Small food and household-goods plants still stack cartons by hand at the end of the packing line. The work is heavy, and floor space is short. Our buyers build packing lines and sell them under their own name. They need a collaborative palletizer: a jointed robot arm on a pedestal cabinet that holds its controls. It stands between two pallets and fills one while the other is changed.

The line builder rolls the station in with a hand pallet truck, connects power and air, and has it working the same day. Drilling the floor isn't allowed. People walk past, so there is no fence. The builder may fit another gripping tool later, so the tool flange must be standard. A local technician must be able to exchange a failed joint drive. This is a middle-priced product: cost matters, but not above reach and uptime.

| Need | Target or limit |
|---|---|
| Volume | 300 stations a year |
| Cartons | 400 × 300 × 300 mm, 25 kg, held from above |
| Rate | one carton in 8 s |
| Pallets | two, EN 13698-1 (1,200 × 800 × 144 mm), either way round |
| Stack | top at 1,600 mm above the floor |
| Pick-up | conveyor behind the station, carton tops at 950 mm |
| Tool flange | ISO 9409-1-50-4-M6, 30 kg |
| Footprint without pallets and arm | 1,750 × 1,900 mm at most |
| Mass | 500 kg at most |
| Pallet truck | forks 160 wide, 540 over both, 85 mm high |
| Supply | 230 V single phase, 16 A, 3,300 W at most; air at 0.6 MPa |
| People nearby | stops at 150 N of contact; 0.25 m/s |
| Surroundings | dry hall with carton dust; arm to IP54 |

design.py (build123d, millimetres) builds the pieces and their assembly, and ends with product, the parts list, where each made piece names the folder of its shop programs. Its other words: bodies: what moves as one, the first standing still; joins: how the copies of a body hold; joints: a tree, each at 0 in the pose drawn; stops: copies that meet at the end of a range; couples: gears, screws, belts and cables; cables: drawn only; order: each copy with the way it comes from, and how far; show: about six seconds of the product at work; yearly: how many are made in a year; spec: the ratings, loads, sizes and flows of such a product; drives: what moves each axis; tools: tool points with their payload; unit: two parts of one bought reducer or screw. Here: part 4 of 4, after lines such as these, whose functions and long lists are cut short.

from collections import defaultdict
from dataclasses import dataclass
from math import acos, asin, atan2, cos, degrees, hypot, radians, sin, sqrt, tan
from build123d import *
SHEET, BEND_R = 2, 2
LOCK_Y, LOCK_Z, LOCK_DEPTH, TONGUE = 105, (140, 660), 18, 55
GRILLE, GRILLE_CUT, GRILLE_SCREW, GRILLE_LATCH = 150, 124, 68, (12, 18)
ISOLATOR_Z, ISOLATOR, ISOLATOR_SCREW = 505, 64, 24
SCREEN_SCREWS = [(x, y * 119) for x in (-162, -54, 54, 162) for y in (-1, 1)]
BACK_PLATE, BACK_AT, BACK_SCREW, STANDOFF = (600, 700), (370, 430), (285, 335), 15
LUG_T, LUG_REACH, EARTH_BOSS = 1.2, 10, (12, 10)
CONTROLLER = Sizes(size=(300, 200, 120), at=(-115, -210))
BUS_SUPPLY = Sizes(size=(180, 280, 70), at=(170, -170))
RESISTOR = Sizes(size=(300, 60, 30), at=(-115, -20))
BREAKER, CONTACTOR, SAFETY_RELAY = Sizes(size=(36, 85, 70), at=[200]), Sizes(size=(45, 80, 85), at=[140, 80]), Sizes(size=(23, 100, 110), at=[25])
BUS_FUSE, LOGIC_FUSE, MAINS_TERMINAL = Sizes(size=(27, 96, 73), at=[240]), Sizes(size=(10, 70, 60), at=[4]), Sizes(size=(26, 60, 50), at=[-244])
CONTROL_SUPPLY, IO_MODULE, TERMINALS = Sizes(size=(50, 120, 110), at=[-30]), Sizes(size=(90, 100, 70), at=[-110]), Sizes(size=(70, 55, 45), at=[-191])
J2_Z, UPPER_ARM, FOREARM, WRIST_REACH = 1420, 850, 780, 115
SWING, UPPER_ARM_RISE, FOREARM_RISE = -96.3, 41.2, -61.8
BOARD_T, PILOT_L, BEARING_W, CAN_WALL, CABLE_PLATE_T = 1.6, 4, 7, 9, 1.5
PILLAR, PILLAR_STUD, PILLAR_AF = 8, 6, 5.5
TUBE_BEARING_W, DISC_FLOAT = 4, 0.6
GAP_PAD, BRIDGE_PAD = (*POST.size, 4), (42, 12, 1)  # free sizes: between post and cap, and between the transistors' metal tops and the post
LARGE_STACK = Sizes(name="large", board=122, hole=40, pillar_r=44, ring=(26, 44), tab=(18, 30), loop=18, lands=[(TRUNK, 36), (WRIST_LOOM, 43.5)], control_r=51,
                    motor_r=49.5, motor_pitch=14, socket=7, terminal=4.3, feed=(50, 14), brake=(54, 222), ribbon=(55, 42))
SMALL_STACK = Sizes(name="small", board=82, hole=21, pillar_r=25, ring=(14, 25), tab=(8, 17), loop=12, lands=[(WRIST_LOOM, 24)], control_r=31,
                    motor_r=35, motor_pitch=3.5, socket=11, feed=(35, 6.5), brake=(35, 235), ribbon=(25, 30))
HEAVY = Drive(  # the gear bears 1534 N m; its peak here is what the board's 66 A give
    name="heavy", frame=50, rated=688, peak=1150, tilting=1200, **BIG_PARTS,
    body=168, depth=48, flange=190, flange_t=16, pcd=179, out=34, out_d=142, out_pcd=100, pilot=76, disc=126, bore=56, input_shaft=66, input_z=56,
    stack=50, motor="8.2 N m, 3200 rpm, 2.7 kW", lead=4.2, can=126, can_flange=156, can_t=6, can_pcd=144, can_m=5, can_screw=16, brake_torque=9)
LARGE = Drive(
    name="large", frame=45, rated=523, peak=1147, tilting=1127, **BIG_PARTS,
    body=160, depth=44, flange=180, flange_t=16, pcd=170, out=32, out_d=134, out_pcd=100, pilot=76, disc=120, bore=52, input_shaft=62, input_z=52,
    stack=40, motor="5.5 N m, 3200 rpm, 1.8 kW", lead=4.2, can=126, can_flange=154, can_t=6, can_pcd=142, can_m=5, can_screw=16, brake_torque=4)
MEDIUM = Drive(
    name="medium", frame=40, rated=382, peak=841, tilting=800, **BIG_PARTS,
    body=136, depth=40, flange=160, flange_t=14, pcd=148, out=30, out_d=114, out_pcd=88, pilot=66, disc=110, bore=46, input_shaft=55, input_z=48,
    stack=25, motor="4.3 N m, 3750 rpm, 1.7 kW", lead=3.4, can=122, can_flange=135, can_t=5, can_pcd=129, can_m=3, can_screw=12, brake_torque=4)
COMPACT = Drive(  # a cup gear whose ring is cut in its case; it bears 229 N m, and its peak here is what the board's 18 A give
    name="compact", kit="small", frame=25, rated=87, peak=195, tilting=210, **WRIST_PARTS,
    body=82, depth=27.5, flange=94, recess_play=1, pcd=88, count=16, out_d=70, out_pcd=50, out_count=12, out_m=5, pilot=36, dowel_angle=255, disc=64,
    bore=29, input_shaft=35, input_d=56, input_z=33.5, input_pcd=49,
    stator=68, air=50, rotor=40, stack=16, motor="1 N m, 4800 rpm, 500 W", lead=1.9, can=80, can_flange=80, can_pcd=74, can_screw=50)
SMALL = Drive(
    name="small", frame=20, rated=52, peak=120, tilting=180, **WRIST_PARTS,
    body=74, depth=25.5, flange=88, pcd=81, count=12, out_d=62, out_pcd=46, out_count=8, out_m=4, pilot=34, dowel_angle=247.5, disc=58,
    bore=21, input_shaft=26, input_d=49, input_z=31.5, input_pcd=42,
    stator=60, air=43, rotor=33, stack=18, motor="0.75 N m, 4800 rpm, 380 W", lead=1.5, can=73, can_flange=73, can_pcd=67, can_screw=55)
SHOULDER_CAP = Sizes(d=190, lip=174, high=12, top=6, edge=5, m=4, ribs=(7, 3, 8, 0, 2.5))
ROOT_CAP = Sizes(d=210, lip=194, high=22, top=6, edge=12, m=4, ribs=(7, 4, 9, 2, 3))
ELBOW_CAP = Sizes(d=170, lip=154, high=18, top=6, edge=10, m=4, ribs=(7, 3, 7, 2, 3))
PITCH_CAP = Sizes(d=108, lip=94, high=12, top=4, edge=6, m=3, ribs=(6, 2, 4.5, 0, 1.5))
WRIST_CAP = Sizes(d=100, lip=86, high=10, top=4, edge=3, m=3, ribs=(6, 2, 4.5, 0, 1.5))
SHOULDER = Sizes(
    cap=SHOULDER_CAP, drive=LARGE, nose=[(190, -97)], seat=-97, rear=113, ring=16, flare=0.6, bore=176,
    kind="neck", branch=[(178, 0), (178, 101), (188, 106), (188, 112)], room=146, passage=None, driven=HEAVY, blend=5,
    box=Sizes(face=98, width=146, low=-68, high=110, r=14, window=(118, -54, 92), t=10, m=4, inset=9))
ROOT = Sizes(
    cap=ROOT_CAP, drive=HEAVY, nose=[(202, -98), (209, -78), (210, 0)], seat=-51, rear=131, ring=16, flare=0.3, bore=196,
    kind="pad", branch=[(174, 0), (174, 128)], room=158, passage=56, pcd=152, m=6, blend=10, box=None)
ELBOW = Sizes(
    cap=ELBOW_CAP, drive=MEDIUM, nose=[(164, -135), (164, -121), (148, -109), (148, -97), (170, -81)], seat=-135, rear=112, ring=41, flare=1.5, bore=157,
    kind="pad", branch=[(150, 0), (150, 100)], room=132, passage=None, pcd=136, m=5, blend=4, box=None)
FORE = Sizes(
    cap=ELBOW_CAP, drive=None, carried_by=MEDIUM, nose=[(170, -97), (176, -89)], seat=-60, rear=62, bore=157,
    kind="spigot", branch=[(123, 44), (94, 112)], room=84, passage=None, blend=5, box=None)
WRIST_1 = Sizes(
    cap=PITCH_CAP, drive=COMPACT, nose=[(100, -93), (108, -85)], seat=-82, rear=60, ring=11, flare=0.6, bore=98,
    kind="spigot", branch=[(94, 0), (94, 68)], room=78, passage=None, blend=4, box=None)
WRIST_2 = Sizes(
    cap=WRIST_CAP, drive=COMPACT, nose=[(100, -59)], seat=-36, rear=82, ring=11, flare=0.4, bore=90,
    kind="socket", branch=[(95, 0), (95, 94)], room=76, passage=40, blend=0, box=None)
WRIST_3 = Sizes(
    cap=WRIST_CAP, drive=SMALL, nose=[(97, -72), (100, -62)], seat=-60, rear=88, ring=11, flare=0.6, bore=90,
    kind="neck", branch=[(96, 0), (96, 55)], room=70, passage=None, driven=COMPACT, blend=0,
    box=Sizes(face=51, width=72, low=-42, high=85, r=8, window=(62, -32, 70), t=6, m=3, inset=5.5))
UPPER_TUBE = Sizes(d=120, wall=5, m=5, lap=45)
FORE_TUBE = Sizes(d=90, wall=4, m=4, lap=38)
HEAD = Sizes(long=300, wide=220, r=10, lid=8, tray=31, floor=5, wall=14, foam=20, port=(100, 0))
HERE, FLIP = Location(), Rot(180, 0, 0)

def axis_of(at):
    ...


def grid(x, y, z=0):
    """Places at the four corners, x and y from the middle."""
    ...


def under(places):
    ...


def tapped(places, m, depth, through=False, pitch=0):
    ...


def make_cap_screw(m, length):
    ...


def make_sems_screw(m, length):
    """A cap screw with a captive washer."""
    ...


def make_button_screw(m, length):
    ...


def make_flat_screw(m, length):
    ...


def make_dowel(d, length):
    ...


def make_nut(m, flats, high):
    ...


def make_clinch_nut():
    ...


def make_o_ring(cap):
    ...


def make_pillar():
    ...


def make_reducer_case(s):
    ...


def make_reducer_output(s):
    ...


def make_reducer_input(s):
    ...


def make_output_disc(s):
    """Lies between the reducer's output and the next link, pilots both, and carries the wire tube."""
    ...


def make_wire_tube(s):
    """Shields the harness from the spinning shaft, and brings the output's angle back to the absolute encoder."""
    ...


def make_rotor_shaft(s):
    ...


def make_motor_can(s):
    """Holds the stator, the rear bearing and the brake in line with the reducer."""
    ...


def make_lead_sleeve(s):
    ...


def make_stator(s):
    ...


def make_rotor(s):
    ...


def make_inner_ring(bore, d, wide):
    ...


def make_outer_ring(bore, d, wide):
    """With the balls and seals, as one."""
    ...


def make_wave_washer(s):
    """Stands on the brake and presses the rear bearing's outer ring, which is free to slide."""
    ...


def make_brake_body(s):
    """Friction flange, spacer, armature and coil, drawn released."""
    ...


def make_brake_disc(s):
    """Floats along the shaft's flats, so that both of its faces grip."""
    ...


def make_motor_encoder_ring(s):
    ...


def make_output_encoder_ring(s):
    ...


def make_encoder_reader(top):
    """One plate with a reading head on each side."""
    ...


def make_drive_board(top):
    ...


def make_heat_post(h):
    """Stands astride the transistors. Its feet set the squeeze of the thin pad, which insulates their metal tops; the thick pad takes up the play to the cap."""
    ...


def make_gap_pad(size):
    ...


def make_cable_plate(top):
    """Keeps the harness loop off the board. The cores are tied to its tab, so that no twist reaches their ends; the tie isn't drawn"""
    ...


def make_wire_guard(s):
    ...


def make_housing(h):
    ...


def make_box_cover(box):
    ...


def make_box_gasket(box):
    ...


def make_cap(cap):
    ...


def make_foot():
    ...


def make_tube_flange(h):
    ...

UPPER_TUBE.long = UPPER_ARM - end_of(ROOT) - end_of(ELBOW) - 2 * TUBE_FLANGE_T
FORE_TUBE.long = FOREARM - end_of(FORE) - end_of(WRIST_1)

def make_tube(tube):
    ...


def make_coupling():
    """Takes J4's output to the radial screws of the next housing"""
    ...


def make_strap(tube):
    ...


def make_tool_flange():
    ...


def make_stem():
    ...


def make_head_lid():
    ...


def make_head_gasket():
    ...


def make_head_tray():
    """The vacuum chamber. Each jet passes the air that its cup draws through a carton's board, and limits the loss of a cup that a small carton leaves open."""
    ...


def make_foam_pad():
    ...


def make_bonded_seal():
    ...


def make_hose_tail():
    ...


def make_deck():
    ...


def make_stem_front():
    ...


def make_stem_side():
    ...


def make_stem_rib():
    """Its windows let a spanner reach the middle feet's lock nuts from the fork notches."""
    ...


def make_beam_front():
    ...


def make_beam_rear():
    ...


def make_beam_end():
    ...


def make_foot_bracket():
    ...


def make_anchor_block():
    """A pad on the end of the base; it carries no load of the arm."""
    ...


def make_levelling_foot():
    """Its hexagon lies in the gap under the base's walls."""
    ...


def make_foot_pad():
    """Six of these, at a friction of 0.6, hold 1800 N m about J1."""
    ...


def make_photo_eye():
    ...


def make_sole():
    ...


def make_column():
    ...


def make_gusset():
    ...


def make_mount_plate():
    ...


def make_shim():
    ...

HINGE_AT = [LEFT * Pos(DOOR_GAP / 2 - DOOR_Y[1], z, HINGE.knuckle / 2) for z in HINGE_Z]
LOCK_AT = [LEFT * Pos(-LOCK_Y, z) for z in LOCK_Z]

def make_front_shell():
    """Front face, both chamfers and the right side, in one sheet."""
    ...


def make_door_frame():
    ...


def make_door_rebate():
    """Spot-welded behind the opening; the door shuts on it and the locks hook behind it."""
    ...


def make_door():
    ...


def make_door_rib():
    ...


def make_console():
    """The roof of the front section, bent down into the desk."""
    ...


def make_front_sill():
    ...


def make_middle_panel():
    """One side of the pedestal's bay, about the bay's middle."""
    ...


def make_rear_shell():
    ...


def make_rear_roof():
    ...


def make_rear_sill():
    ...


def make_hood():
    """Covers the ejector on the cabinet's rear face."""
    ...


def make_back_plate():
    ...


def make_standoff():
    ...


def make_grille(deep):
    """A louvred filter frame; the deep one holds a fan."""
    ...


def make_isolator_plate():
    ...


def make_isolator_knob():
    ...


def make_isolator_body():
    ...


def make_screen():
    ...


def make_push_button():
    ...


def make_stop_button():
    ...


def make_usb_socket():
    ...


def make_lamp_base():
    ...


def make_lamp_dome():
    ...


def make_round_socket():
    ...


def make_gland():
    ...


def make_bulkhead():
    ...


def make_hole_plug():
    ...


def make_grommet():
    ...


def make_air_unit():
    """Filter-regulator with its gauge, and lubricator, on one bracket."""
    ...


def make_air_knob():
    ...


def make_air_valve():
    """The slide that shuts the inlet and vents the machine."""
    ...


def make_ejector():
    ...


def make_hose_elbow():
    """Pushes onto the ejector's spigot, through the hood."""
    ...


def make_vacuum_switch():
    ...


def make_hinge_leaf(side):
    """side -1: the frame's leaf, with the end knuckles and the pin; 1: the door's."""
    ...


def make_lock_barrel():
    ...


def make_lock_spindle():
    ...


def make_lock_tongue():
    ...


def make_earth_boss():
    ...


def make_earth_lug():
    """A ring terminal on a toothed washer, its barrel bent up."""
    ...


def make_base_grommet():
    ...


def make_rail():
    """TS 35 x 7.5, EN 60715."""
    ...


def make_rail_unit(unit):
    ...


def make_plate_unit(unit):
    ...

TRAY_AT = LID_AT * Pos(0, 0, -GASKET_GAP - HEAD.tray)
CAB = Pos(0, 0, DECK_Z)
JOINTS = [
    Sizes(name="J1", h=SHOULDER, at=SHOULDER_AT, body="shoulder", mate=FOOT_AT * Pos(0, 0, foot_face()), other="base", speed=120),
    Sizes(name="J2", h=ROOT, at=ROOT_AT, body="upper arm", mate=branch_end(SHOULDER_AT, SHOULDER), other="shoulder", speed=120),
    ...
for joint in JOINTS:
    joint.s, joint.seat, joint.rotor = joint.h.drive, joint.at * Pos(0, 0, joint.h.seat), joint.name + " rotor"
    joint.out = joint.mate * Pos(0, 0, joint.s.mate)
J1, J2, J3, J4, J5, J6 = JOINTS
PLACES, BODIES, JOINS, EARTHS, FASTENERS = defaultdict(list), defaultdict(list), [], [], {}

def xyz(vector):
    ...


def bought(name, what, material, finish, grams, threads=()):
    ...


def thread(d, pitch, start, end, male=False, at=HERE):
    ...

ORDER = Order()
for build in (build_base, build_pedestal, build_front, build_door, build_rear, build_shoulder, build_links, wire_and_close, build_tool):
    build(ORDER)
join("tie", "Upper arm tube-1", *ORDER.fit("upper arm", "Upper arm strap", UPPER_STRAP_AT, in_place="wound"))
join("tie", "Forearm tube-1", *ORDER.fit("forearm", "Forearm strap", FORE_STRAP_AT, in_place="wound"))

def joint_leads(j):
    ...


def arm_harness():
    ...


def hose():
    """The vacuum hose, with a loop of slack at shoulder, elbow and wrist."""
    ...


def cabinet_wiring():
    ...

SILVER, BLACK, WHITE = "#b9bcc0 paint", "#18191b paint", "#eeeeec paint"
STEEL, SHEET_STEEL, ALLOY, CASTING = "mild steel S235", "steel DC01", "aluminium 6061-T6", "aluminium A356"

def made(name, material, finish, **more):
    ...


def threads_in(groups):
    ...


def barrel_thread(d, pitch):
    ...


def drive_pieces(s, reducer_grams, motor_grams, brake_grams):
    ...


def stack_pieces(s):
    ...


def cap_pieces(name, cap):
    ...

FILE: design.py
def pieces():
    hinge, lock, lamp = "surface stop hinge 46 x 50, 165 degrees", "quarter-turn cabinet lock M22 with detent", "dome signal lamp 50, three colours, 24 V 2 W"
    handle, air = "isolator handle 64 x 64, lockable", "air filter-regulator and lubricator G1/4 with shut-off slide, 1 MPa"
    foot = "levelling foot M16 x 80, base 80 with a bonded non-slip pad, 800 kg, socket in the stud"
    grille_threads = threads_in([tapped(under(grid(GRILLE_SCREW, GRILLE_SCREW)), 4, 9)])
    table = {**FASTENERS, **drive_pieces(HEAVY, (7600, 2350, 900), (1750, 680), (700, 110)), **drive_pieces(LARGE, (6400, 2000, 750), (1450, 560), (700, 110)),
             **drive_pieces(MEDIUM, (4400, 1350, 620), (920, 370), (700, 110)), **drive_pieces(SMALL, (850, 260, 110), (200, 85), (180, 30)), **stack_pieces(LARGE), **stack_pieces(SMALL)}
    for name, cap in (("Shoulder cap", SHOULDER_CAP), ("Root cap", ROOT_CAP), ("Elbow cap", ELBOW_CAP), ("Pitch cap", PITCH_CAP), ("Wrist cap", WRIST_CAP)):
        table |= cap_pieces(name, cap)
    for names, material, finish in (
            (("Deck", "Stem front", "Stem side", "Stem rib", "Beam front", "Beam rear", "Beam end", "Foot bracket", "Anchor block", "Sole", "Column", "Gusset", "Mounting plate"), STEEL, BLACK),
            (("Front sill", "Front shell", "Door frame", "Door rebate", "Console", "Door", "Door rib", "Middle panel", "Rear sill", "Rear shell", "Rear roof"), SHEET_STEEL, WHITE),
            (("Hood",), SHEET_STEEL, BLACK), (("Back plate",), "galvanised steel DX51D", "zinc steel"),
            (("Foot", "Shoulder housing", "Root housing", "Elbow housing", "Forearm housing", "Pitch housing", "Turn housing", "Roll housing"), CASTING, SILVER),
            (("Shoulder cover", "Roll cover"), ALLOY, SILVER), (("Upper arm tube", "Forearm tube", "Root flange", "Elbow flange"), ALLOY, BLACK),
            (("Coupling", "Tool flange", "Stem", "Head lid", "Head tray"), ALLOY, "aluminium"), (("Head gasket", "Shoulder cover gasket", "Roll cover gasket"), "rubber NBR", "black rubber"), (("Foam pad",), "foam", "dark grey foam")):
        for name in names:
            table |= made(name, material, finish)
    table |= drive_pieces(COMPACT, (1000, 300, 160), (230, 95), (180, 30))
    for entry in (
            ("Pillar", "male-female hexagon standoff M3 x 8 + 6, 5.5 across flats, brass", "brass", "brass", 1.78, [thread(3, 0.5, -0.75, -PILLAR_STUD, True), thread(3, 0.5, PILLAR, PILLAR - PILLAR_STUD)]),
            ("Levelling foot", foot, STEEL, "blackened steel", 400, [thread(16, 2, 25, 105, True)]), ("Foot pad", foot, "rubber NBR", "black rubber", 25),
            ("Shim", "slotted shim 20 x 20 x 3, chosen from a set of 1 to 5", "stainless steel 304", "stainless steel", 8),
            ("Gap pad", "soft thermal gap pad 60 x 12 x 4, 6 W/mK, self-adhesive", "silicone", "grey rubber", 8.5),
            ("Gap pad, thin", "thermal gap pad 42 x 12 x 1, 12 W/mK, insulating, self-adhesive", "silicone", "grey rubber", 1.6),
            ("Photo-eye", "diffuse photoelectric sensor M12, 24 V", "brass", "nickel", 25, [thread(12, 1, 0, -45, True)]),
            ("Nut M12x1", "panel nut M12 x 1", "brass", "nickel", 4, [thread(12, 1, 0, 4)]), ("Nut M16x1", "panel nut M16 x 1", "brass", "nickel", 3, [thread(16, 1, 0, 3)]),
            ("Nut M20x1.5", "lock nut M20 x 1.5", "brass", "nickel", 11, [thread(20, 1.5, 0, 5)]), ("Nut M22x1", "panel nut M22 x 1", "brass", "nickel", 8, [thread(22, 1, 0, 4)]),
            ("Standoff", "weld standoff M6 x 15", STEEL, WHITE, 21, [thread(6, 1, STANDOFF, STANDOFF - 12)]),
            ("Touch screen", "panel touch screen, front 309 x 222, 24 V 25 W", "aluminium and glass", "#101214 plastic", 3200, threads_in([tapped([Pos(x, y, -SHEET) for x, y in SCREEN_SCREWS], 3, 7)])),
            ("USB socket", "USB panel socket 22 with tethered cap", "PA6", "black plastic", 25, barrel_thread(22, 1)),
            ("Stop button", "emergency stop button 22, two break contacts, 24 V", "PA6", "#b3161c plastic", 60, barrel_thread(22, 1)),
            ("Start button", "lit push button 22, green, 24 V", "PC", "#3fd98a plastic", 40, barrel_thread(22, 1)),
            ("Push button", "metal push button 22, two normally open contacts for 1 A at 60 V DC", "stainless steel 304", "stainless steel", 40, barrel_thread(22, 1)),
            ("Lamp base", lamp, "PC", "black plastic", 45, barrel_thread(22, 1)), ("Lamp dome", lamp, "PC", "#f2fff2 plastic", 15),
            ("Filter fan", "filter fan 150, 24 V 6 W", "ABS V0", "#e4e4e2 plastic", 420, grille_threads), ("Outlet filter", "outlet filter 150", "ABS V0", "#e4e4e2 plastic", 160, grille_threads),
            ("Isolator", "rotary isolator switch, two poles, 230 V 25 A", "PA6-GF30 V0", "dark grey plastic", 190, threads_in([tapped(grid(ISOLATOR_SCREW, ISOLATOR_SCREW), 4, 11)])),
            ("Isolator plate", handle, "PC", "#e2b21c plastic", 25), ("Isolator knob", handle, "PC", "#b3161c plastic", 25),
            ("Hole plug", "hole plug 14", "TPE", "#e4e4e2 plastic", 1), ("Hose grommet", "rubber grommet 25 x 19", "rubber NBR", "black rubber", 3),
            ("Earth lug", "earth lug M4, ring terminal with toothed lock washer", "tinned copper", "tin", 2), ("Base grommet", "rubber push-in grommet 30 x 22", "rubber NBR", "black rubber", 7),
            ("Earth boss", "weld boss M4 x 10, copper plated", STEEL, "copper", 8, [thread(4, 0.7, EARTH_BOSS[1], 1)]),
            ("Bus fuse", "finger-safe rail fuse holder 14 x 51 with a fuse of 50 A, 250 V DC", "PA6-GF30 V0", "white plastic", 130),
            ("Logic fuse", "rail fuse terminal 5 x 20 with a fuse of 2 A, 250 V DC", "PA6 V0", "black plastic", 25),
            ("Mains terminal", "covered rail terminal for live, neutral and protective earth, 230 V 32 A", "PA6 V0", "grey plastic", 55),
            ("Rail", "mounting rail TS 35 x 7.5", "galvanised steel DX51D", "zinc steel", 175),
            ("Breaker", "circuit breaker with earth leakage trip, 230 V C16", "PA6-GF30 V0", "white plastic", 230),
            ("Contactor", "DC contactor 60 V 80 A, 24 V coil, mirror contact", "PA6-GF30 V0", "grey plastic", 420),
            ("Safety relay", "two-channel safety relay with an instant and three delayed outputs, 0.5 s, 24 V, PL d", "PA6-GF30 V0", "yellow plastic", 200),
            ("Control supply", "rail power supply 230 V to 24 V 10 A", "aluminium", "aluminium", 800),
            ("IO module", "EtherCAT module, 16 inputs and 16 outputs, 24 V", "PC V0", "light grey plastic", 260),
            ("Terminal row", "row of 13 two-tier rail terminals with earth block", "PA6 V0", "grey plastic", 150),
            ("Controller", "robot controller with EtherCAT and CAN masters, soft start and braking chopper, 24 V 60 W", "steel", "dark grey paint", 5500),
            ("Bus supply", "enclosed power supply 230 V to 48 V 62 A, 3 kW, cooled by its own two fans", "aluminium", "aluminium", 4000),
            ("Braking resistor", "aluminium-housed braking resistor 0.8 ohm 500 W with thermal cut-out", "aluminium", "aluminium", 1100),
            ("Hinge frame leaf", hinge, "zinc", "zinc", 38), ("Hinge door leaf", hinge, "zinc", "zinc", 30),
            ("Lock barrel", lock, "zinc", "chrome", 40, barrel_thread(22, 1)), ("Lock spindle", lock, "zinc", "chrome", 18, [thread(5, 0.8, -LOCK_DEPTH - 3, 7 - LOCK_DEPTH)]),
            ("Lock tongue", "cranked and bevelled tongue 55 for a quarter-turn lock", STEEL, "zinc steel", 33),
            ("Cable gland", "brass cable gland M20 x 1.5", "brass", "nickel", 45, barrel_thread(20, 1.5)), ("Air bulkhead", "push-in bulkhead elbow 8, M20 x 1.5", "brass", "nickel", 70, barrel_thread(20, 1.5)),
            ("Round socket", "round panel socket 16, four pins", "zinc", "nickel", 14, barrel_thread(16, 1)),
            ("Air unit", air, "aluminium", "aluminium", 850), ("Air unit knob", air, "PA6", "black plastic", 30), ("Air unit valve", air, "aluminium", "#1f5fc4 paint", 25),
            ("Ejector", "multi-stage vacuum ejector with normally open supply valve, blow-off valve, non-return valve and inlet pressure switch, 24 V, 600 L/min of suction from 300 L/min of air", "aluminium", "aluminium", 720),
            ("Hose elbow", "push-on swivel elbow 14 with a barbed hose tail 13", "PA6", "black plastic", 16),
            ("Vacuum switch", "digital vacuum switch 30 x 30 with panel clip, 24 V", "PC", "white plastic", 45),
            ("Bonded seal", "bonded seal M6, 6.7 x 11 x 1, nitrile", "zinc steel", "zinc steel", 0.35),
            ("Hose tail", "barbed hose tail 13, M16 x 1.5, with captive O-ring", "brass", "nickel", 42, [thread(16, 1.5, 0, -HEAD.lid, True)]),
            ("Upper arm strap", "hook-and-loop strap 25 x 500", "fabric", "#0e0e0f fabric", 12), ("Forearm strap", "hook-and-loop strap 25 x 400", "fabric", "#0e0e0f fabric", 9)):
        table |= bought(*entry)
    return table | {"Foot nut": {"bought": "ISO4035 M16"}, "Clinch nut": {"bought": "CLINCH M4"}}


def hinge(name, fixed, moves, at, **more):
    return {"name": name, "type": "hinge", "on": fixed, "moves": moves, "at": xyz(at.position), "axis": xyz(axis_of(at)), **more}


def about(middle, half):
    return [round(middle - half, 1), round(middle + half, 1)]


def reach(swing, out, high, tilt=0, roll=0):
    """The joint values that put J4 so far out from J1 and so high above the floor, with the head level."""
    rise, span = high - J2_Z, hypot(out, high - J2_Z)
    upper = (atan2(rise, out) + acos((UPPER_ARM ** 2 + span ** 2 - FOREARM ** 2) / (2 * UPPER_ARM * span))) / radians(1)
    fore = (atan2(rise, out) - acos((FOREARM ** 2 + span ** 2 - UPPER_ARM ** 2) / (2 * FOREARM * span))) / radians(1)
    j2, j4 = upper - UPPER_ARM_RISE, FOREARM_RISE - fore
    return {name: round(value, 1) for name, value in zip(("J1", "J2", "J3", "J4", "J5", "J6"), (swing, j2, -j2 - j4, j4, tilt, roll))}


def placed(name, piece):
    return [at * piece for at in PLACES[name]]


TO_CONVEYOR = -180 - SWING

if __name__ == "__main__":
    assembly = Compound(children=[
        *placed("Deck", make_deck()),  # Deck
        *placed("Stem rib", make_stem_rib()),  # Stem rib
        *placed("Stem side", make_stem_side()),  # Stem side
        *placed("Stem front", make_stem_front()),  # Stem front
        *placed("Beam front", make_beam_front()),  # Beam front
        *placed("Beam end", make_beam_end()),  # Beam end
        *placed("Beam rear", make_beam_rear()),  # Beam rear
        *placed("Foot bracket", make_foot_bracket()),  # Foot bracket
        *placed("Levelling foot", make_levelling_foot()),  # Levelling foot
        *placed("Foot pad", make_foot_pad()),  # Foot pad
        *placed("Foot nut", make_nut(16, 24, 8)),  # Foot nut
        *placed("Anchor block", make_anchor_block()),  # Anchor block
        *placed("Base grommet", make_base_grommet()),  # Base grommet

        *placed("Earth boss", make_earth_boss()),  # Earth boss
        *placed("Earth lug", make_earth_lug()),  # Earth lug
        *placed("Photo-eye", make_photo_eye()),  # Photo-eye
        *placed("Nut M12x1", make_nut(12, 17, 4)),  # Nut M12x1
        *placed("Sole", make_sole()),  # Sole
        *placed("Column", make_column()),  # Column
        *placed("Gusset", make_gusset()),  # Gusset
        *placed("Mounting plate", make_mount_plate()),  # Mounting plate
        *placed("Middle panel", make_middle_panel()),  # Middle panel
        *placed("Shim", make_shim()),  # Shim
        *placed("Front sill", make_front_sill()),  # Front sill
        *placed("Front shell", make_front_shell()),  # Front shell
        *placed("Door frame", make_door_frame()),  # Door frame
        *placed("Clinch nut", make_clinch_nut()),  # Clinch nut
        *placed("Door rebate", make_door_rebate()),  # Door rebate
        *placed("Standoff", make_standoff()),  # Standoff
        *placed("Console", make_console()),  # Console
        *placed("Touch screen", make_screen()),  # Touch screen
        *placed("USB socket", make_usb_socket()),  # USB socket
        *placed("Nut M22x1", make_nut(22, 26, 4)),  # Nut M22x1
        *placed("Stop button", make_stop_button()),  # Stop button
        *placed("Start button", make_push_button()),  # Start button
        *placed("Push button", make_push_button()),  # Push button
        *placed("Lamp base", make_lamp_base()),  # Lamp base
        *placed("Lamp dome", make_lamp_dome()),  # Lamp dome
        *placed("Filter fan", make_grille(50)),  # Filter fan
        *placed("Outlet filter", make_grille(20)),  # Outlet filter
        *placed("Isolator", make_isolator_body()),  # Isolator
        *placed("Isolator plate", make_isolator_plate()),  # Isolator plate
        *placed("Isolator knob", make_isolator_knob()),  # Isolator knob
        *placed("Hole plug", make_hole_plug()),  # Hole plug
        *placed("Back plate", make_back_plate()),  # Back plate
        *placed("Rail", make_rail()),  # Rail
        *placed("Mains terminal", make_rail_unit(MAINS_TERMINAL)),  # Mains terminal
        *placed("Controller", make_plate_unit(CONTROLLER)),  # Controller
        *placed("Bus supply", make_plate_unit(BUS_SUPPLY)),  # Bus supply
        *placed("Braking resistor", make_plate_unit(RESISTOR)),  # Braking resistor
        *placed("Breaker", make_rail_unit(BREAKER)),  # Breaker
        *placed("Bus fuse", make_rail_unit(BUS_FUSE)),  # Bus fuse
        *placed("Logic fuse", make_rail_unit(LOGIC_FUSE)),  # Logic fuse
        *placed("Contactor", make_rail_unit(CONTACTOR)),  # Contactor
        *placed("Safety relay", make_rail_unit(SAFETY_RELAY)),  # Safety relay
        *placed("Control supply", make_rail_unit(CONTROL_SUPPLY)),  # Control supply
        *placed("IO module", make_rail_unit(IO_MODULE)),  # IO module
        *placed("Terminal row", make_rail_unit(TERMINALS)),  # Terminal row
        *placed("Door", make_door()),  # Door
        *placed("Door rib", make_door_rib()),  # Door rib
        *placed("Lock barrel", make_lock_barrel()),  # Lock barrel
        *placed("Lock spindle", make_lock_spindle()),  # Lock spindle
        *placed("Hinge door leaf", make_hinge_leaf(1)),  # Hinge door leaf
        *placed("Hinge frame leaf", make_hinge_leaf(-1)),  # Hinge frame leaf
        *placed("Lock tongue", make_lock_tongue()),  # Lock tongue
        *placed("Rear sill", make_rear_sill()),  # Rear sill
        *placed("Rear shell", make_rear_shell()),  # Rear shell
        *placed("Rear roof", make_rear_roof()),  # Rear roof
        *placed("Cable gland", make_gland()),  # Cable gland
        *placed("Nut M20x1.5", make_nut(20, 26, 5)),  # Nut M20x1.5
        *placed("Air bulkhead", make_bulkhead()),  # Air bulkhead
        *placed("Round socket", make_round_socket()),  # Round socket
        *placed("Nut M16x1", make_nut(16, 19, 3)),  # Nut M16x1
        *placed("Air unit", make_air_unit()),  # Air unit
        *placed("Air unit knob", make_air_knob()),  # Air unit knob
        *placed("Air unit valve", make_air_valve()),  # Air unit valve
        *placed("Ejector", make_ejector()),  # Ejector
        *placed("Hood", make_hood()),  # Hood
        *placed("Vacuum switch", make_vacuum_switch()),  # Vacuum switch
        *placed("Hose grommet", make_grommet()),  # Hose grommet
        *placed("Hose elbow", make_hose_elbow()),  # Hose elbow
        *placed("Root housing", make_housing(ROOT)),  # Root housing
        *placed("Reducer output, heavy", make_reducer_output(HEAVY)),  # Reducer output, heavy
        *placed("Reducer input, heavy", make_reducer_input(HEAVY)),  # Reducer input, heavy
        *placed("Reducer case, heavy", make_reducer_case(HEAVY)),  # Reducer case, heavy
        *placed("Rotor shaft, heavy", make_rotor_shaft(HEAVY)),  # Rotor shaft, heavy
        *placed("Motor rotor, heavy", make_rotor(HEAVY)),  # Motor rotor, heavy
        *placed("Bearing inner ring, heavy", make_inner_ring(*HEAVY.bearing, BEARING_W)),  # Bearing inner ring, heavy
        *placed("Bearing outer ring, heavy", make_outer_ring(*HEAVY.bearing, BEARING_W)),  # Bearing outer ring, heavy
        *placed("Motor can, heavy", make_motor_can(HEAVY)),  # Motor can, heavy
        *placed("Motor stator, heavy", make_stator(HEAVY)),  # Motor stator, heavy
        *placed("Lead sleeve, heavy", make_lead_sleeve(HEAVY)),  # Lead sleeve, heavy
        *placed("Brake body, heavy", make_brake_body(HEAVY)),  # Brake body, heavy
        *placed("Brake disc, heavy", make_brake_disc(HEAVY)),  # Brake disc, heavy
        *placed("Motor encoder ring, heavy", make_motor_encoder_ring(HEAVY)),  # Motor encoder ring, heavy
        *placed("Output disc, heavy", make_output_disc(HEAVY)),  # Output disc, heavy
        *placed("Wire tube, heavy", make_wire_tube(HEAVY)),  # Wire tube, heavy
        *placed("Wire guard, heavy", make_wire_guard(HEAVY)),  # Wire guard, heavy
        *placed("Output encoder ring, heavy", make_output_encoder_ring(HEAVY)),  # Output encoder ring, heavy
        *placed("Reducer output, large", make_reducer_output(LARGE)),  # Reducer output, large
        *placed("Reducer input, large", make_reducer_input(LARGE)),  # Reducer input, large
        *placed("Reducer case, large", make_reducer_case(LARGE)),  # Reducer case, large
        *placed("Rotor shaft, large", make_rotor_shaft(LARGE)),  # Rotor shaft, large
        *placed("Motor rotor, large", make_rotor(LARGE)),  # Motor rotor, large
        *placed("Bearing inner ring, large", make_inner_ring(*LARGE.bearing, BEARING_W)),  # Bearing inner ring, large
        *placed("Bearing outer ring, large", make_outer_ring(*LARGE.bearing, BEARING_W)),  # Bearing outer ring, large
        *placed("Motor can, large", make_motor_can(LARGE)),  # Motor can, large
        *placed("Motor stator, large", make_stator(LARGE)),  # Motor stator, large
        *placed("Lead sleeve, large", make_lead_sleeve(LARGE)),  # Lead sleeve, large
        *placed("Brake body, large", make_brake_body(LARGE)),  # Brake body, large
        *placed("Brake disc, large", make_brake_disc(LARGE)),  # Brake disc, large
        *placed("Motor encoder ring, large", make_motor_encoder_ring(LARGE)),  # Motor encoder ring, large
        *placed("Wave washer, large", make_wave_washer(LARGE)),  # Wave washer, large
        *placed("Tube bearing outer ring, large", make_outer_ring(LARGE.tube, LARGE.tube_race, TUBE_BEARING_W)),  # Tube bearing outer ring, large
        *placed("Tube bearing inner ring, large", make_inner_ring(LARGE.tube, LARGE.tube_race, TUBE_BEARING_W)),  # Tube bearing inner ring, large
        *placed("Output disc, large", make_output_disc(LARGE)),  # Output disc, large
        *placed("Wire tube, large", make_wire_tube(LARGE)),  # Wire tube, large
        *placed("Wire guard, large", make_wire_guard(LARGE)),  # Wire guard, large
        *placed("Pillar", make_pillar()),  # Pillar
        *placed("Encoder reader, large", make_encoder_reader(LARGE_STACK)),  # Encoder reader, large
        *placed("Output encoder ring, large", make_output_encoder_ring(LARGE)),  # Output encoder ring, large
        *placed("Drive board, large", make_drive_board(LARGE_STACK)),  # Drive board, large
        *placed("Cable plate, large", make_cable_plate(LARGE_STACK)),  # Cable plate, large
        *placed("Heat post, heavy", make_heat_post(ROOT)),  # Heat post, heavy
        *placed("Heat post, large", make_heat_post(SHOULDER)),  # Heat post, large
        *placed("Heat post, medium", make_heat_post(ELBOW)),  # Heat post, medium
        *placed("Gap pad", make_gap_pad(GAP_PAD)),  # Gap pad
        *placed("Gap pad, thin", make_gap_pad(BRIDGE_PAD)),  # Gap pad, thin
        *placed("Root cap", make_cap(ROOT_CAP)),  # Root cap
        *placed("Root cap seal", make_o_ring(ROOT_CAP)),  # Root cap seal
        *placed("Shoulder housing", make_housing(SHOULDER)),  # Shoulder housing
        *placed("Foot", make_foot()),  # Foot
        *placed("Shoulder cap", make_cap(SHOULDER_CAP)),  # Shoulder cap
        *placed("Shoulder cap seal", make_o_ring(SHOULDER_CAP)),  # Shoulder cap seal
        *placed("Shoulder cover gasket", make_box_gasket(SHOULDER.box)),  # Shoulder cover gasket
        *placed("Shoulder cover", make_box_cover(SHOULDER.box)),  # Shoulder cover
        *placed("Upper arm tube", make_tube(UPPER_TUBE)),  # Upper arm tube
        *placed("Root flange", make_tube_flange(ROOT)),  # Root flange
        *placed("Elbow flange", make_tube_flange(ELBOW)),  # Elbow flange
        *placed("Elbow housing", make_housing(ELBOW)),  # Elbow housing
        *placed("Reducer output, medium", make_reducer_output(MEDIUM)),  # Reducer output, medium
        *placed("Reducer input, medium", make_reducer_input(MEDIUM)),  # Reducer input, medium
        *placed("Reducer case, medium", make_reducer_case(MEDIUM)),  # Reducer case, medium
        *placed("Rotor shaft, medium", make_rotor_shaft(MEDIUM)),  # Rotor shaft, medium
        *placed("Motor rotor, medium", make_rotor(MEDIUM)),  # Motor rotor, medium
        *placed("Bearing inner ring, medium", make_inner_ring(*MEDIUM.bearing, BEARING_W)),  # Bearing inner ring, medium
        *placed("Bearing outer ring, medium", make_outer_ring(*MEDIUM.bearing, BEARING_W)),  # Bearing outer ring, medium
        *placed("Motor can, medium", make_motor_can(MEDIUM)),  # Motor can, medium
        *placed("Motor stator, medium", make_stator(MEDIUM)),  # Motor stator, medium
        *placed("Lead sleeve, medium", make_lead_sleeve(MEDIUM)),  # Lead sleeve, medium
        *placed("Brake body, medium", make_brake_body(MEDIUM)),  # Brake body, medium
        *placed("Brake disc, medium", make_brake_disc(MEDIUM)),  # Brake disc, medium
        *placed("Motor encoder ring, medium", make_motor_encoder_ring(MEDIUM)),  # Motor encoder ring, medium
        *placed("Output disc, medium", make_output_disc(MEDIUM)),  # Output disc, medium
        *placed("Wire tube, medium", make_wire_tube(MEDIUM)),  # Wire tube, medium
        *placed("Wire guard, medium", make_wire_guard(MEDIUM)),  # Wire guard, medium
        *placed("Output encoder ring, medium", make_output_encoder_ring(MEDIUM)),  # Output encoder ring, medium
        *placed("Elbow cap", make_cap(ELBOW_CAP)),  # Elbow cap
        *placed("Elbow cap seal", make_o_ring(ELBOW_CAP)),  # Elbow cap seal
        *placed("Forearm housing", make_housing(FORE)),  # Forearm housing
        *placed("Forearm tube", make_tube(FORE_TUBE)),  # Forearm tube
        *placed("Pitch housing", make_housing(WRIST_1)),  # Pitch housing
        *placed("Reducer output, compact", make_reducer_output(COMPACT)),  # Reducer output, compact
        *placed("Reducer input, compact", make_reducer_input(COMPACT)),  # Reducer input, compact
        *placed("Reducer case, compact", make_reducer_case(COMPACT)),  # Reducer case, compact
        *placed("Rotor shaft, compact", make_rotor_shaft(COMPACT)),  # Rotor shaft, compact
        *placed("Motor rotor, compact", make_rotor(COMPACT)),  # Motor rotor, compact
        *placed("Motor can, compact", make_motor_can(COMPACT)),  # Motor can, compact
        *placed("Motor stator, compact", make_stator(COMPACT)),  # Motor stator, compact
        *placed("Lead sleeve, compact", make_lead_sleeve(COMPACT)),  # Lead sleeve, compact
        *placed("Output disc, compact", make_output_disc(COMPACT)),  # Output disc, compact
        *placed("Reducer output, small", make_reducer_output(SMALL)),  # Reducer output, small
        *placed("Reducer input, small", make_reducer_input(SMALL)),  # Reducer input, small
        *placed("Reducer case, small", make_reducer_case(SMALL)),  # Reducer case, small
        *placed("Rotor shaft, small", make_rotor_shaft(SMALL)),  # Rotor shaft, small
        *placed("Motor rotor, small", make_rotor(SMALL)),  # Motor rotor, small
        *placed("Bearing inner ring, small", make_inner_ring(*SMALL.bearing, BEARING_W)),  # Bearing inner ring, small
        *placed("Bearing outer ring, small", make_outer_ring(*SMALL.bearing, BEARING_W)),  # Bearing outer ring, small
        *placed("Motor can, small", make_motor_can(SMALL)),  # Motor can, small
        *placed("Motor stator, small", make_stator(SMALL)),  # Motor stator, small
        *placed("Lead sleeve, small", make_lead_sleeve(SMALL)),  # Lead sleeve, small
        *placed("Brake body, small", make_brake_body(SMALL)),  # Brake body, small
        *placed("Brake disc, small", make_brake_disc(SMALL)),  # Brake disc, small
        *placed("Motor encoder ring, small", make_motor_encoder_ring(SMALL)),  # Motor encoder ring, small
        *placed("Wave washer, small", make_wave_washer(SMALL)),  # Wave washer, small
        *placed("Tube bearing outer ring, small", make_outer_ring(SMALL.tube, SMALL.tube_race, TUBE_BEARING_W)),  # Tube bearing outer ring, small
        *placed("Tube bearing inner ring, small", make_inner_ring(SMALL.tube, SMALL.tube_race, TUBE_BEARING_W)),  # Tube bearing inner ring, small
        *placed("Output disc, small", make_output_disc(SMALL)),  # Output disc, small
        *placed("Wire tube, small", make_wire_tube(SMALL)),  # Wire tube, small
        *placed("Wire guard, small", make_wire_guard(SMALL)),  # Wire guard, small
        *placed("Encoder reader, small", make_encoder_reader(SMALL_STACK)),  # Encoder reader, small
        *placed("Output encoder ring, small", make_output_encoder_ring(SMALL)),  # Output encoder ring, small
        *placed("Drive board, small", make_drive_board(SMALL_STACK)),  # Drive board, small
        *placed("Cable plate, small", make_cable_plate(SMALL_STACK)),  # Cable plate, small
        *placed("Pitch cap", make_cap(PITCH_CAP)),  # Pitch cap
        *placed("Pitch cap seal", make_o_ring(PITCH_CAP)),  # Pitch cap seal
        *placed("Coupling", make_coupling()),  # Coupling
        *placed("Turn housing", make_housing(WRIST_2)),  # Turn housing
        *placed("Wrist cap", make_cap(WRIST_CAP)),  # Wrist cap
        *placed("Wrist cap seal", make_o_ring(WRIST_CAP)),  # Wrist cap seal
        *placed("Roll housing", make_housing(WRIST_3)),  # Roll housing
        *placed("Roll cover gasket", make_box_gasket(WRIST_3.box)),  # Roll cover gasket
        *placed("Roll cover", make_box_cover(WRIST_3.box)),  # Roll cover
        *placed("Tool flange", make_tool_flange()),  # Tool flange
        *placed("Stem", make_stem()),  # Stem
        *placed("Head lid", make_head_lid()),  # Head lid
        *placed("Bonded seal", make_bonded_seal()),  # Bonded seal
        *placed("Hose tail", make_hose_tail()),  # Hose tail
        *placed("Head gasket", make_head_gasket()),  # Head gasket
        *placed("Head tray", make_head_tray()),  # Head tray
        *placed("Foam pad", make_foam_pad()),  # Foam pad
        *placed("Upper arm strap", make_strap(UPPER_TUBE)),  # Upper arm strap
        *placed("Forearm strap", make_strap(FORE_TUBE)),  # Forearm strap
        *placed("Button screw M3x6", make_button_screw(3, 6)),  # Button screw M3x6
        *placed("Button screw M3x8", make_button_screw(3, 8)),  # Button screw M3x8
        *placed("Button screw M4x6", make_button_screw(4, 6)),  # Button screw M4x6
        *placed("Button screw M4x8", make_button_screw(4, 8)),  # Button screw M4x8
        *placed("Button screw M4x10", make_button_screw(4, 10)),  # Button screw M4x10
        *placed("Button screw M4x20", make_button_screw(4, 20)),  # Button screw M4x20
        *placed("Button screw M5x8", make_button_screw(5, 8)),  # Button screw M5x8
        *placed("Button screw M5x12", make_button_screw(5, 12)),  # Button screw M5x12
        *placed("Button screw M5x20", make_button_screw(5, 20)),  # Button screw M5x20
        *placed("Button screw M6x12", make_button_screw(6, 12)),  # Button screw M6x12
        *placed("Button screw M6x16", make_button_screw(6, 16)),  # Button screw M6x16
        *placed("Cap screw M3x8", make_cap_screw(3, 8)),  # Cap screw M3x8
        *placed("Cap screw M3x10", make_cap_screw(3, 10)),  # Cap screw M3x10
        *placed("Cap screw M3x12", make_cap_screw(3, 12)),  # Cap screw M3x12
        *placed("Cap screw M3x14", make_cap_screw(3, 14)),  # Cap screw M3x14
        *placed("Cap screw M3x22", make_cap_screw(3, 22)),  # Cap screw M3x22
        *placed("Cap screw M3x50", make_cap_screw(3, 50)),  # Cap screw M3x50
        *placed("Cap screw M3x55", make_cap_screw(3, 55)),  # Cap screw M3x55
        *placed("Cap screw M4x10", make_cap_screw(4, 10)),  # Cap screw M4x10
        *placed("Cap screw M4x12", make_cap_screw(4, 12)),  # Cap screw M4x12
        *placed("Cap screw M4x20", make_cap_screw(4, 20)),  # Cap screw M4x20
        *placed("Cap screw M4x25", make_cap_screw(4, 25)),  # Cap screw M4x25
        *placed("Cap screw M4x50", make_cap_screw(4, 50)),  # Cap screw M4x50
        *placed("Cap screw M5x16", make_cap_screw(5, 16)),  # Cap screw M5x16
        *placed("Cap screw M5x25", make_cap_screw(5, 25)),  # Cap screw M5x25
        *placed("Cap screw M6x14", make_cap_screw(6, 14)),  # Cap screw M6x14
        *placed("Cap screw M6x16", make_cap_screw(6, 16)),  # Cap screw M6x16
        *placed("Cap screw M6x30", make_cap_screw(6, 30)),  # Cap screw M6x30
        *placed("Cap screw M10x25", make_cap_screw(10, 25)),  # Cap screw M10x25
        *placed("Cap screw M16x45", make_cap_screw(16, 45)),  # Cap screw M16x45
        *placed("Dowel 3x12", make_dowel(3, 12)),  # Dowel 3x12
        *placed("Dowel 3x14", make_dowel(3, 14)),  # Dowel 3x14
        *placed("Dowel 5x16", make_dowel(5, 16)),  # Dowel 5x16
        *placed("Dowel 5x20", make_dowel(5, 20)),  # Dowel 5x20
        *placed("Dowel 6x14", make_dowel(6, 14)),  # Dowel 6x14
        *placed("Dowel 6x24", make_dowel(6, 24)),  # Dowel 6x24
        *placed("Dowel 8x20", make_dowel(8, 20)),  # Dowel 8x20
        *placed("Flat screw M4x10", make_flat_screw(4, 10)),  # Flat screw M4x10
        *placed("Flat screw M4x12", make_flat_screw(4, 12)),  # Flat screw M4x12
        *placed("Flat screw M5x12", make_flat_screw(5, 12)),  # Flat screw M5x12
        *placed("Flat screw M8x20", make_flat_screw(8, 20)),  # Flat screw M8x20
        *placed("Sems screw M5x20", make_sems_screw(5, 20)),  # Sems screw M5x20
        *placed("Sems screw M5x25", make_sems_screw(5, 25)),  # Sems screw M5x25
        *placed("Sems screw M8x35", make_sems_screw(8, 35)),  # Sems screw M8x35
    ])

product = {
    "name": "Collaborative palletizer on a pedestal cabinet",
    "yearly": 300,
    # Cap screws in the arm are class 12.9, and all of the arm's screws are set with threadlocker, which no join names
    "pieces": pieces(),
    "bodies": dict(BODIES),
    "joins": JOINS,
    # The ranges are the arm's own. On this pedestal the controller must keep it clear of the cabinet, and J5 and J6 within the hose's slack
    "joints": [
        hinge("J1", "base", "shoulder", J1.seat, range=about(TO_CONVEYOR, 180)),
        hinge("J2", "shoulder", "upper arm", J2.seat * FLIP, range=about(90 - UPPER_ARM_RISE, 180)),
        hinge("J3", "upper arm", "forearm", J3.seat * FLIP, range=about(UPPER_ARM_RISE - FOREARM_RISE, 160)),
        hinge("J4", "forearm", "wrist 1", J4.seat, range=about(FOREARM_RISE, 180)),
        hinge("J5", "wrist 1", "wrist 2", J5.seat, range=[-360, 360]),
        hinge("J6", "wrist 2", "tool", J6.seat, range=[-360, 360]),
        *(hinge(j.rotor, j.body, j.rotor, j.seat) for j in JOINTS),
        hinge("door", "base", "door", CAB * HINGE_AT[0] * Rot(90, 0, 0), range=[0, 165], after={"lower lock": 90, "upper lock": 90}, holds_by="hand"),
        *(hinge(body, "door", body, CAB * at, range=[0, 90], holds_by=[f"Lock barrel-{k + 1}", f"Lock spindle-{k + 1}"]) for k, (body, at) in enumerate(zip(("lower lock", "upper lock"), LOCK_AT)))],
    "stops": [{"joint": "door", "at": 0, "between": ["Door-1", "Door rebate-1"]}],
    "couples": [{"follows": j.rotor, "drive": j.name, "ratio": -j.s.ratio, "between": [j.input, j.output], "unit": True} for j in JOINTS],
    # With 25 kg and the head level, gravity asks 365 N m of J3 at most, under its rating. It asks 670 of J2 at the conveyor and 900 at full stretch: over rated there, and under
    #   the 1096 that this gear bears as an average and the 980 that its motor holds. The controller keeps J2 under J1's tilting moment, and a loaded head within 30 degrees of level.
    "drives": [{"joint": j.name, "by": [j.stator, j.magnets], "rated": j.s.rated, "peak": j.s.peak, "speed": j.speed, "brake": True} for j in JOINTS],
    "tools": [{"on": "Foam pad-1", "at": xyz((TRAY_AT * Pos(0, 0, -HEAD.foam)).position), "payload_kg": 25}],  # 30 kg at the flange
    # Mains 230 V 16 A: the cord lands on the mains terminal. Its protective earth goes from there, unswitched, to the terminal row's earth block, and on by a wire each
    #   to the back plate, deck, column, door and every panel. Live and neutral go through the isolator and the breaker to the two supplies.
    # Bus 48 V 62 A: bus supply, 50 A fuse, two DC contactors in series, the controller's soft start and chopper (3.8 kW into its resistor at 55 V), and through each wire tube
    #   from board to board. To J3 the cores are 10 mm2, which bear all that the supply gives; beyond the 15 A fuse on J3's board they are 1.5 mm2. Moves are planned within the supply's 3 kW.
    # Logic 48 V 2 A: from the bus supply through the logic fuse, never switched, to each board's converter. Brakes 48 V 1.1 A: from that fuse through the safety relay's delayed contacts.
    #   Both run in the grey control cable with the CAN pair; J6's board ends the pair with 120 ohms.
    # Control 24 V 10 A: from the breaker to the control supply; it feeds controller, screen, fan, IO module and safety relay.
    # Each joint's board drives its motor by three orange wires (rated and peak: 40 and 66 A at J1 and J2 on 6 mm2, 27 and 58 A at J3 on 4 mm2, 8 and 18 A at J4 and J5 on 1.3 mm2, 8 and 11 A at J6),
    #   switches its brake (red twin lead), and makes 5 V for both encoders (white ribbon). It keeps the joint's zero, set when the arm is calibrated. Its LED is read with the cap off.
    # The stop button, or a scanner on a rear socket, opens both channels of the safety relay. The controller ramps the arm down; after 0.5 s, whatever it does, the relay drops
    #   both contactors and the brakes' feed. The vacuum stays on, without mains too; if the air fails, the ejector's pressure switch has the carton set down.
    # While the right-hand steel button is held, it feeds the brakes past the relay: the joint chosen on the screen is then moved by hand, damped by its shorted motor.
    # Buttons, lamps, the ejector and the vacuum switch go to the IO module; the rear sockets go to the terminal row, and from there to the IO module and the safety relay.
    # Air at 0.6 MPa: air unit, bulkhead, ejector; the hose takes the vacuum to the head, and a thin blue tube from the ejector's gauge port to the vacuum switch.
    "cables": [*arm_harness(), *(lead for j in JOINTS for lead in joint_leads(j)), hose(), *cabinet_wiring()],
    # J2's output screws lie behind J1's drive, and J5's behind J6's: that drive comes out before the joint can be taken off.
    "order": ORDER.steps,
    "show": [
        {"move": reach(TO_CONVEYOR, 1150, 1600), "seconds": 1.2},
        {"move": reach(TO_CONVEYOR, 1150, 1300), "seconds": 0.6},
        {"move": reach(TO_CONVEYOR, 1000, 1950, tilt=15), "seconds": 0.8},
        {"move": reach(-180, 900, 1700, roll=90), "seconds": 1.2},
        {"move": reach(-180, 900, 850, roll=90), "seconds": 0.9},
        {"move": reach(-180, 900, 1700, roll=90), "seconds": 0.8},
        {"move": {j.name: 0 for j in JOINTS}, "seconds": 2.3}],
    "spec": {"grams": 420000, "volts": 230, "watts": 3300},
}
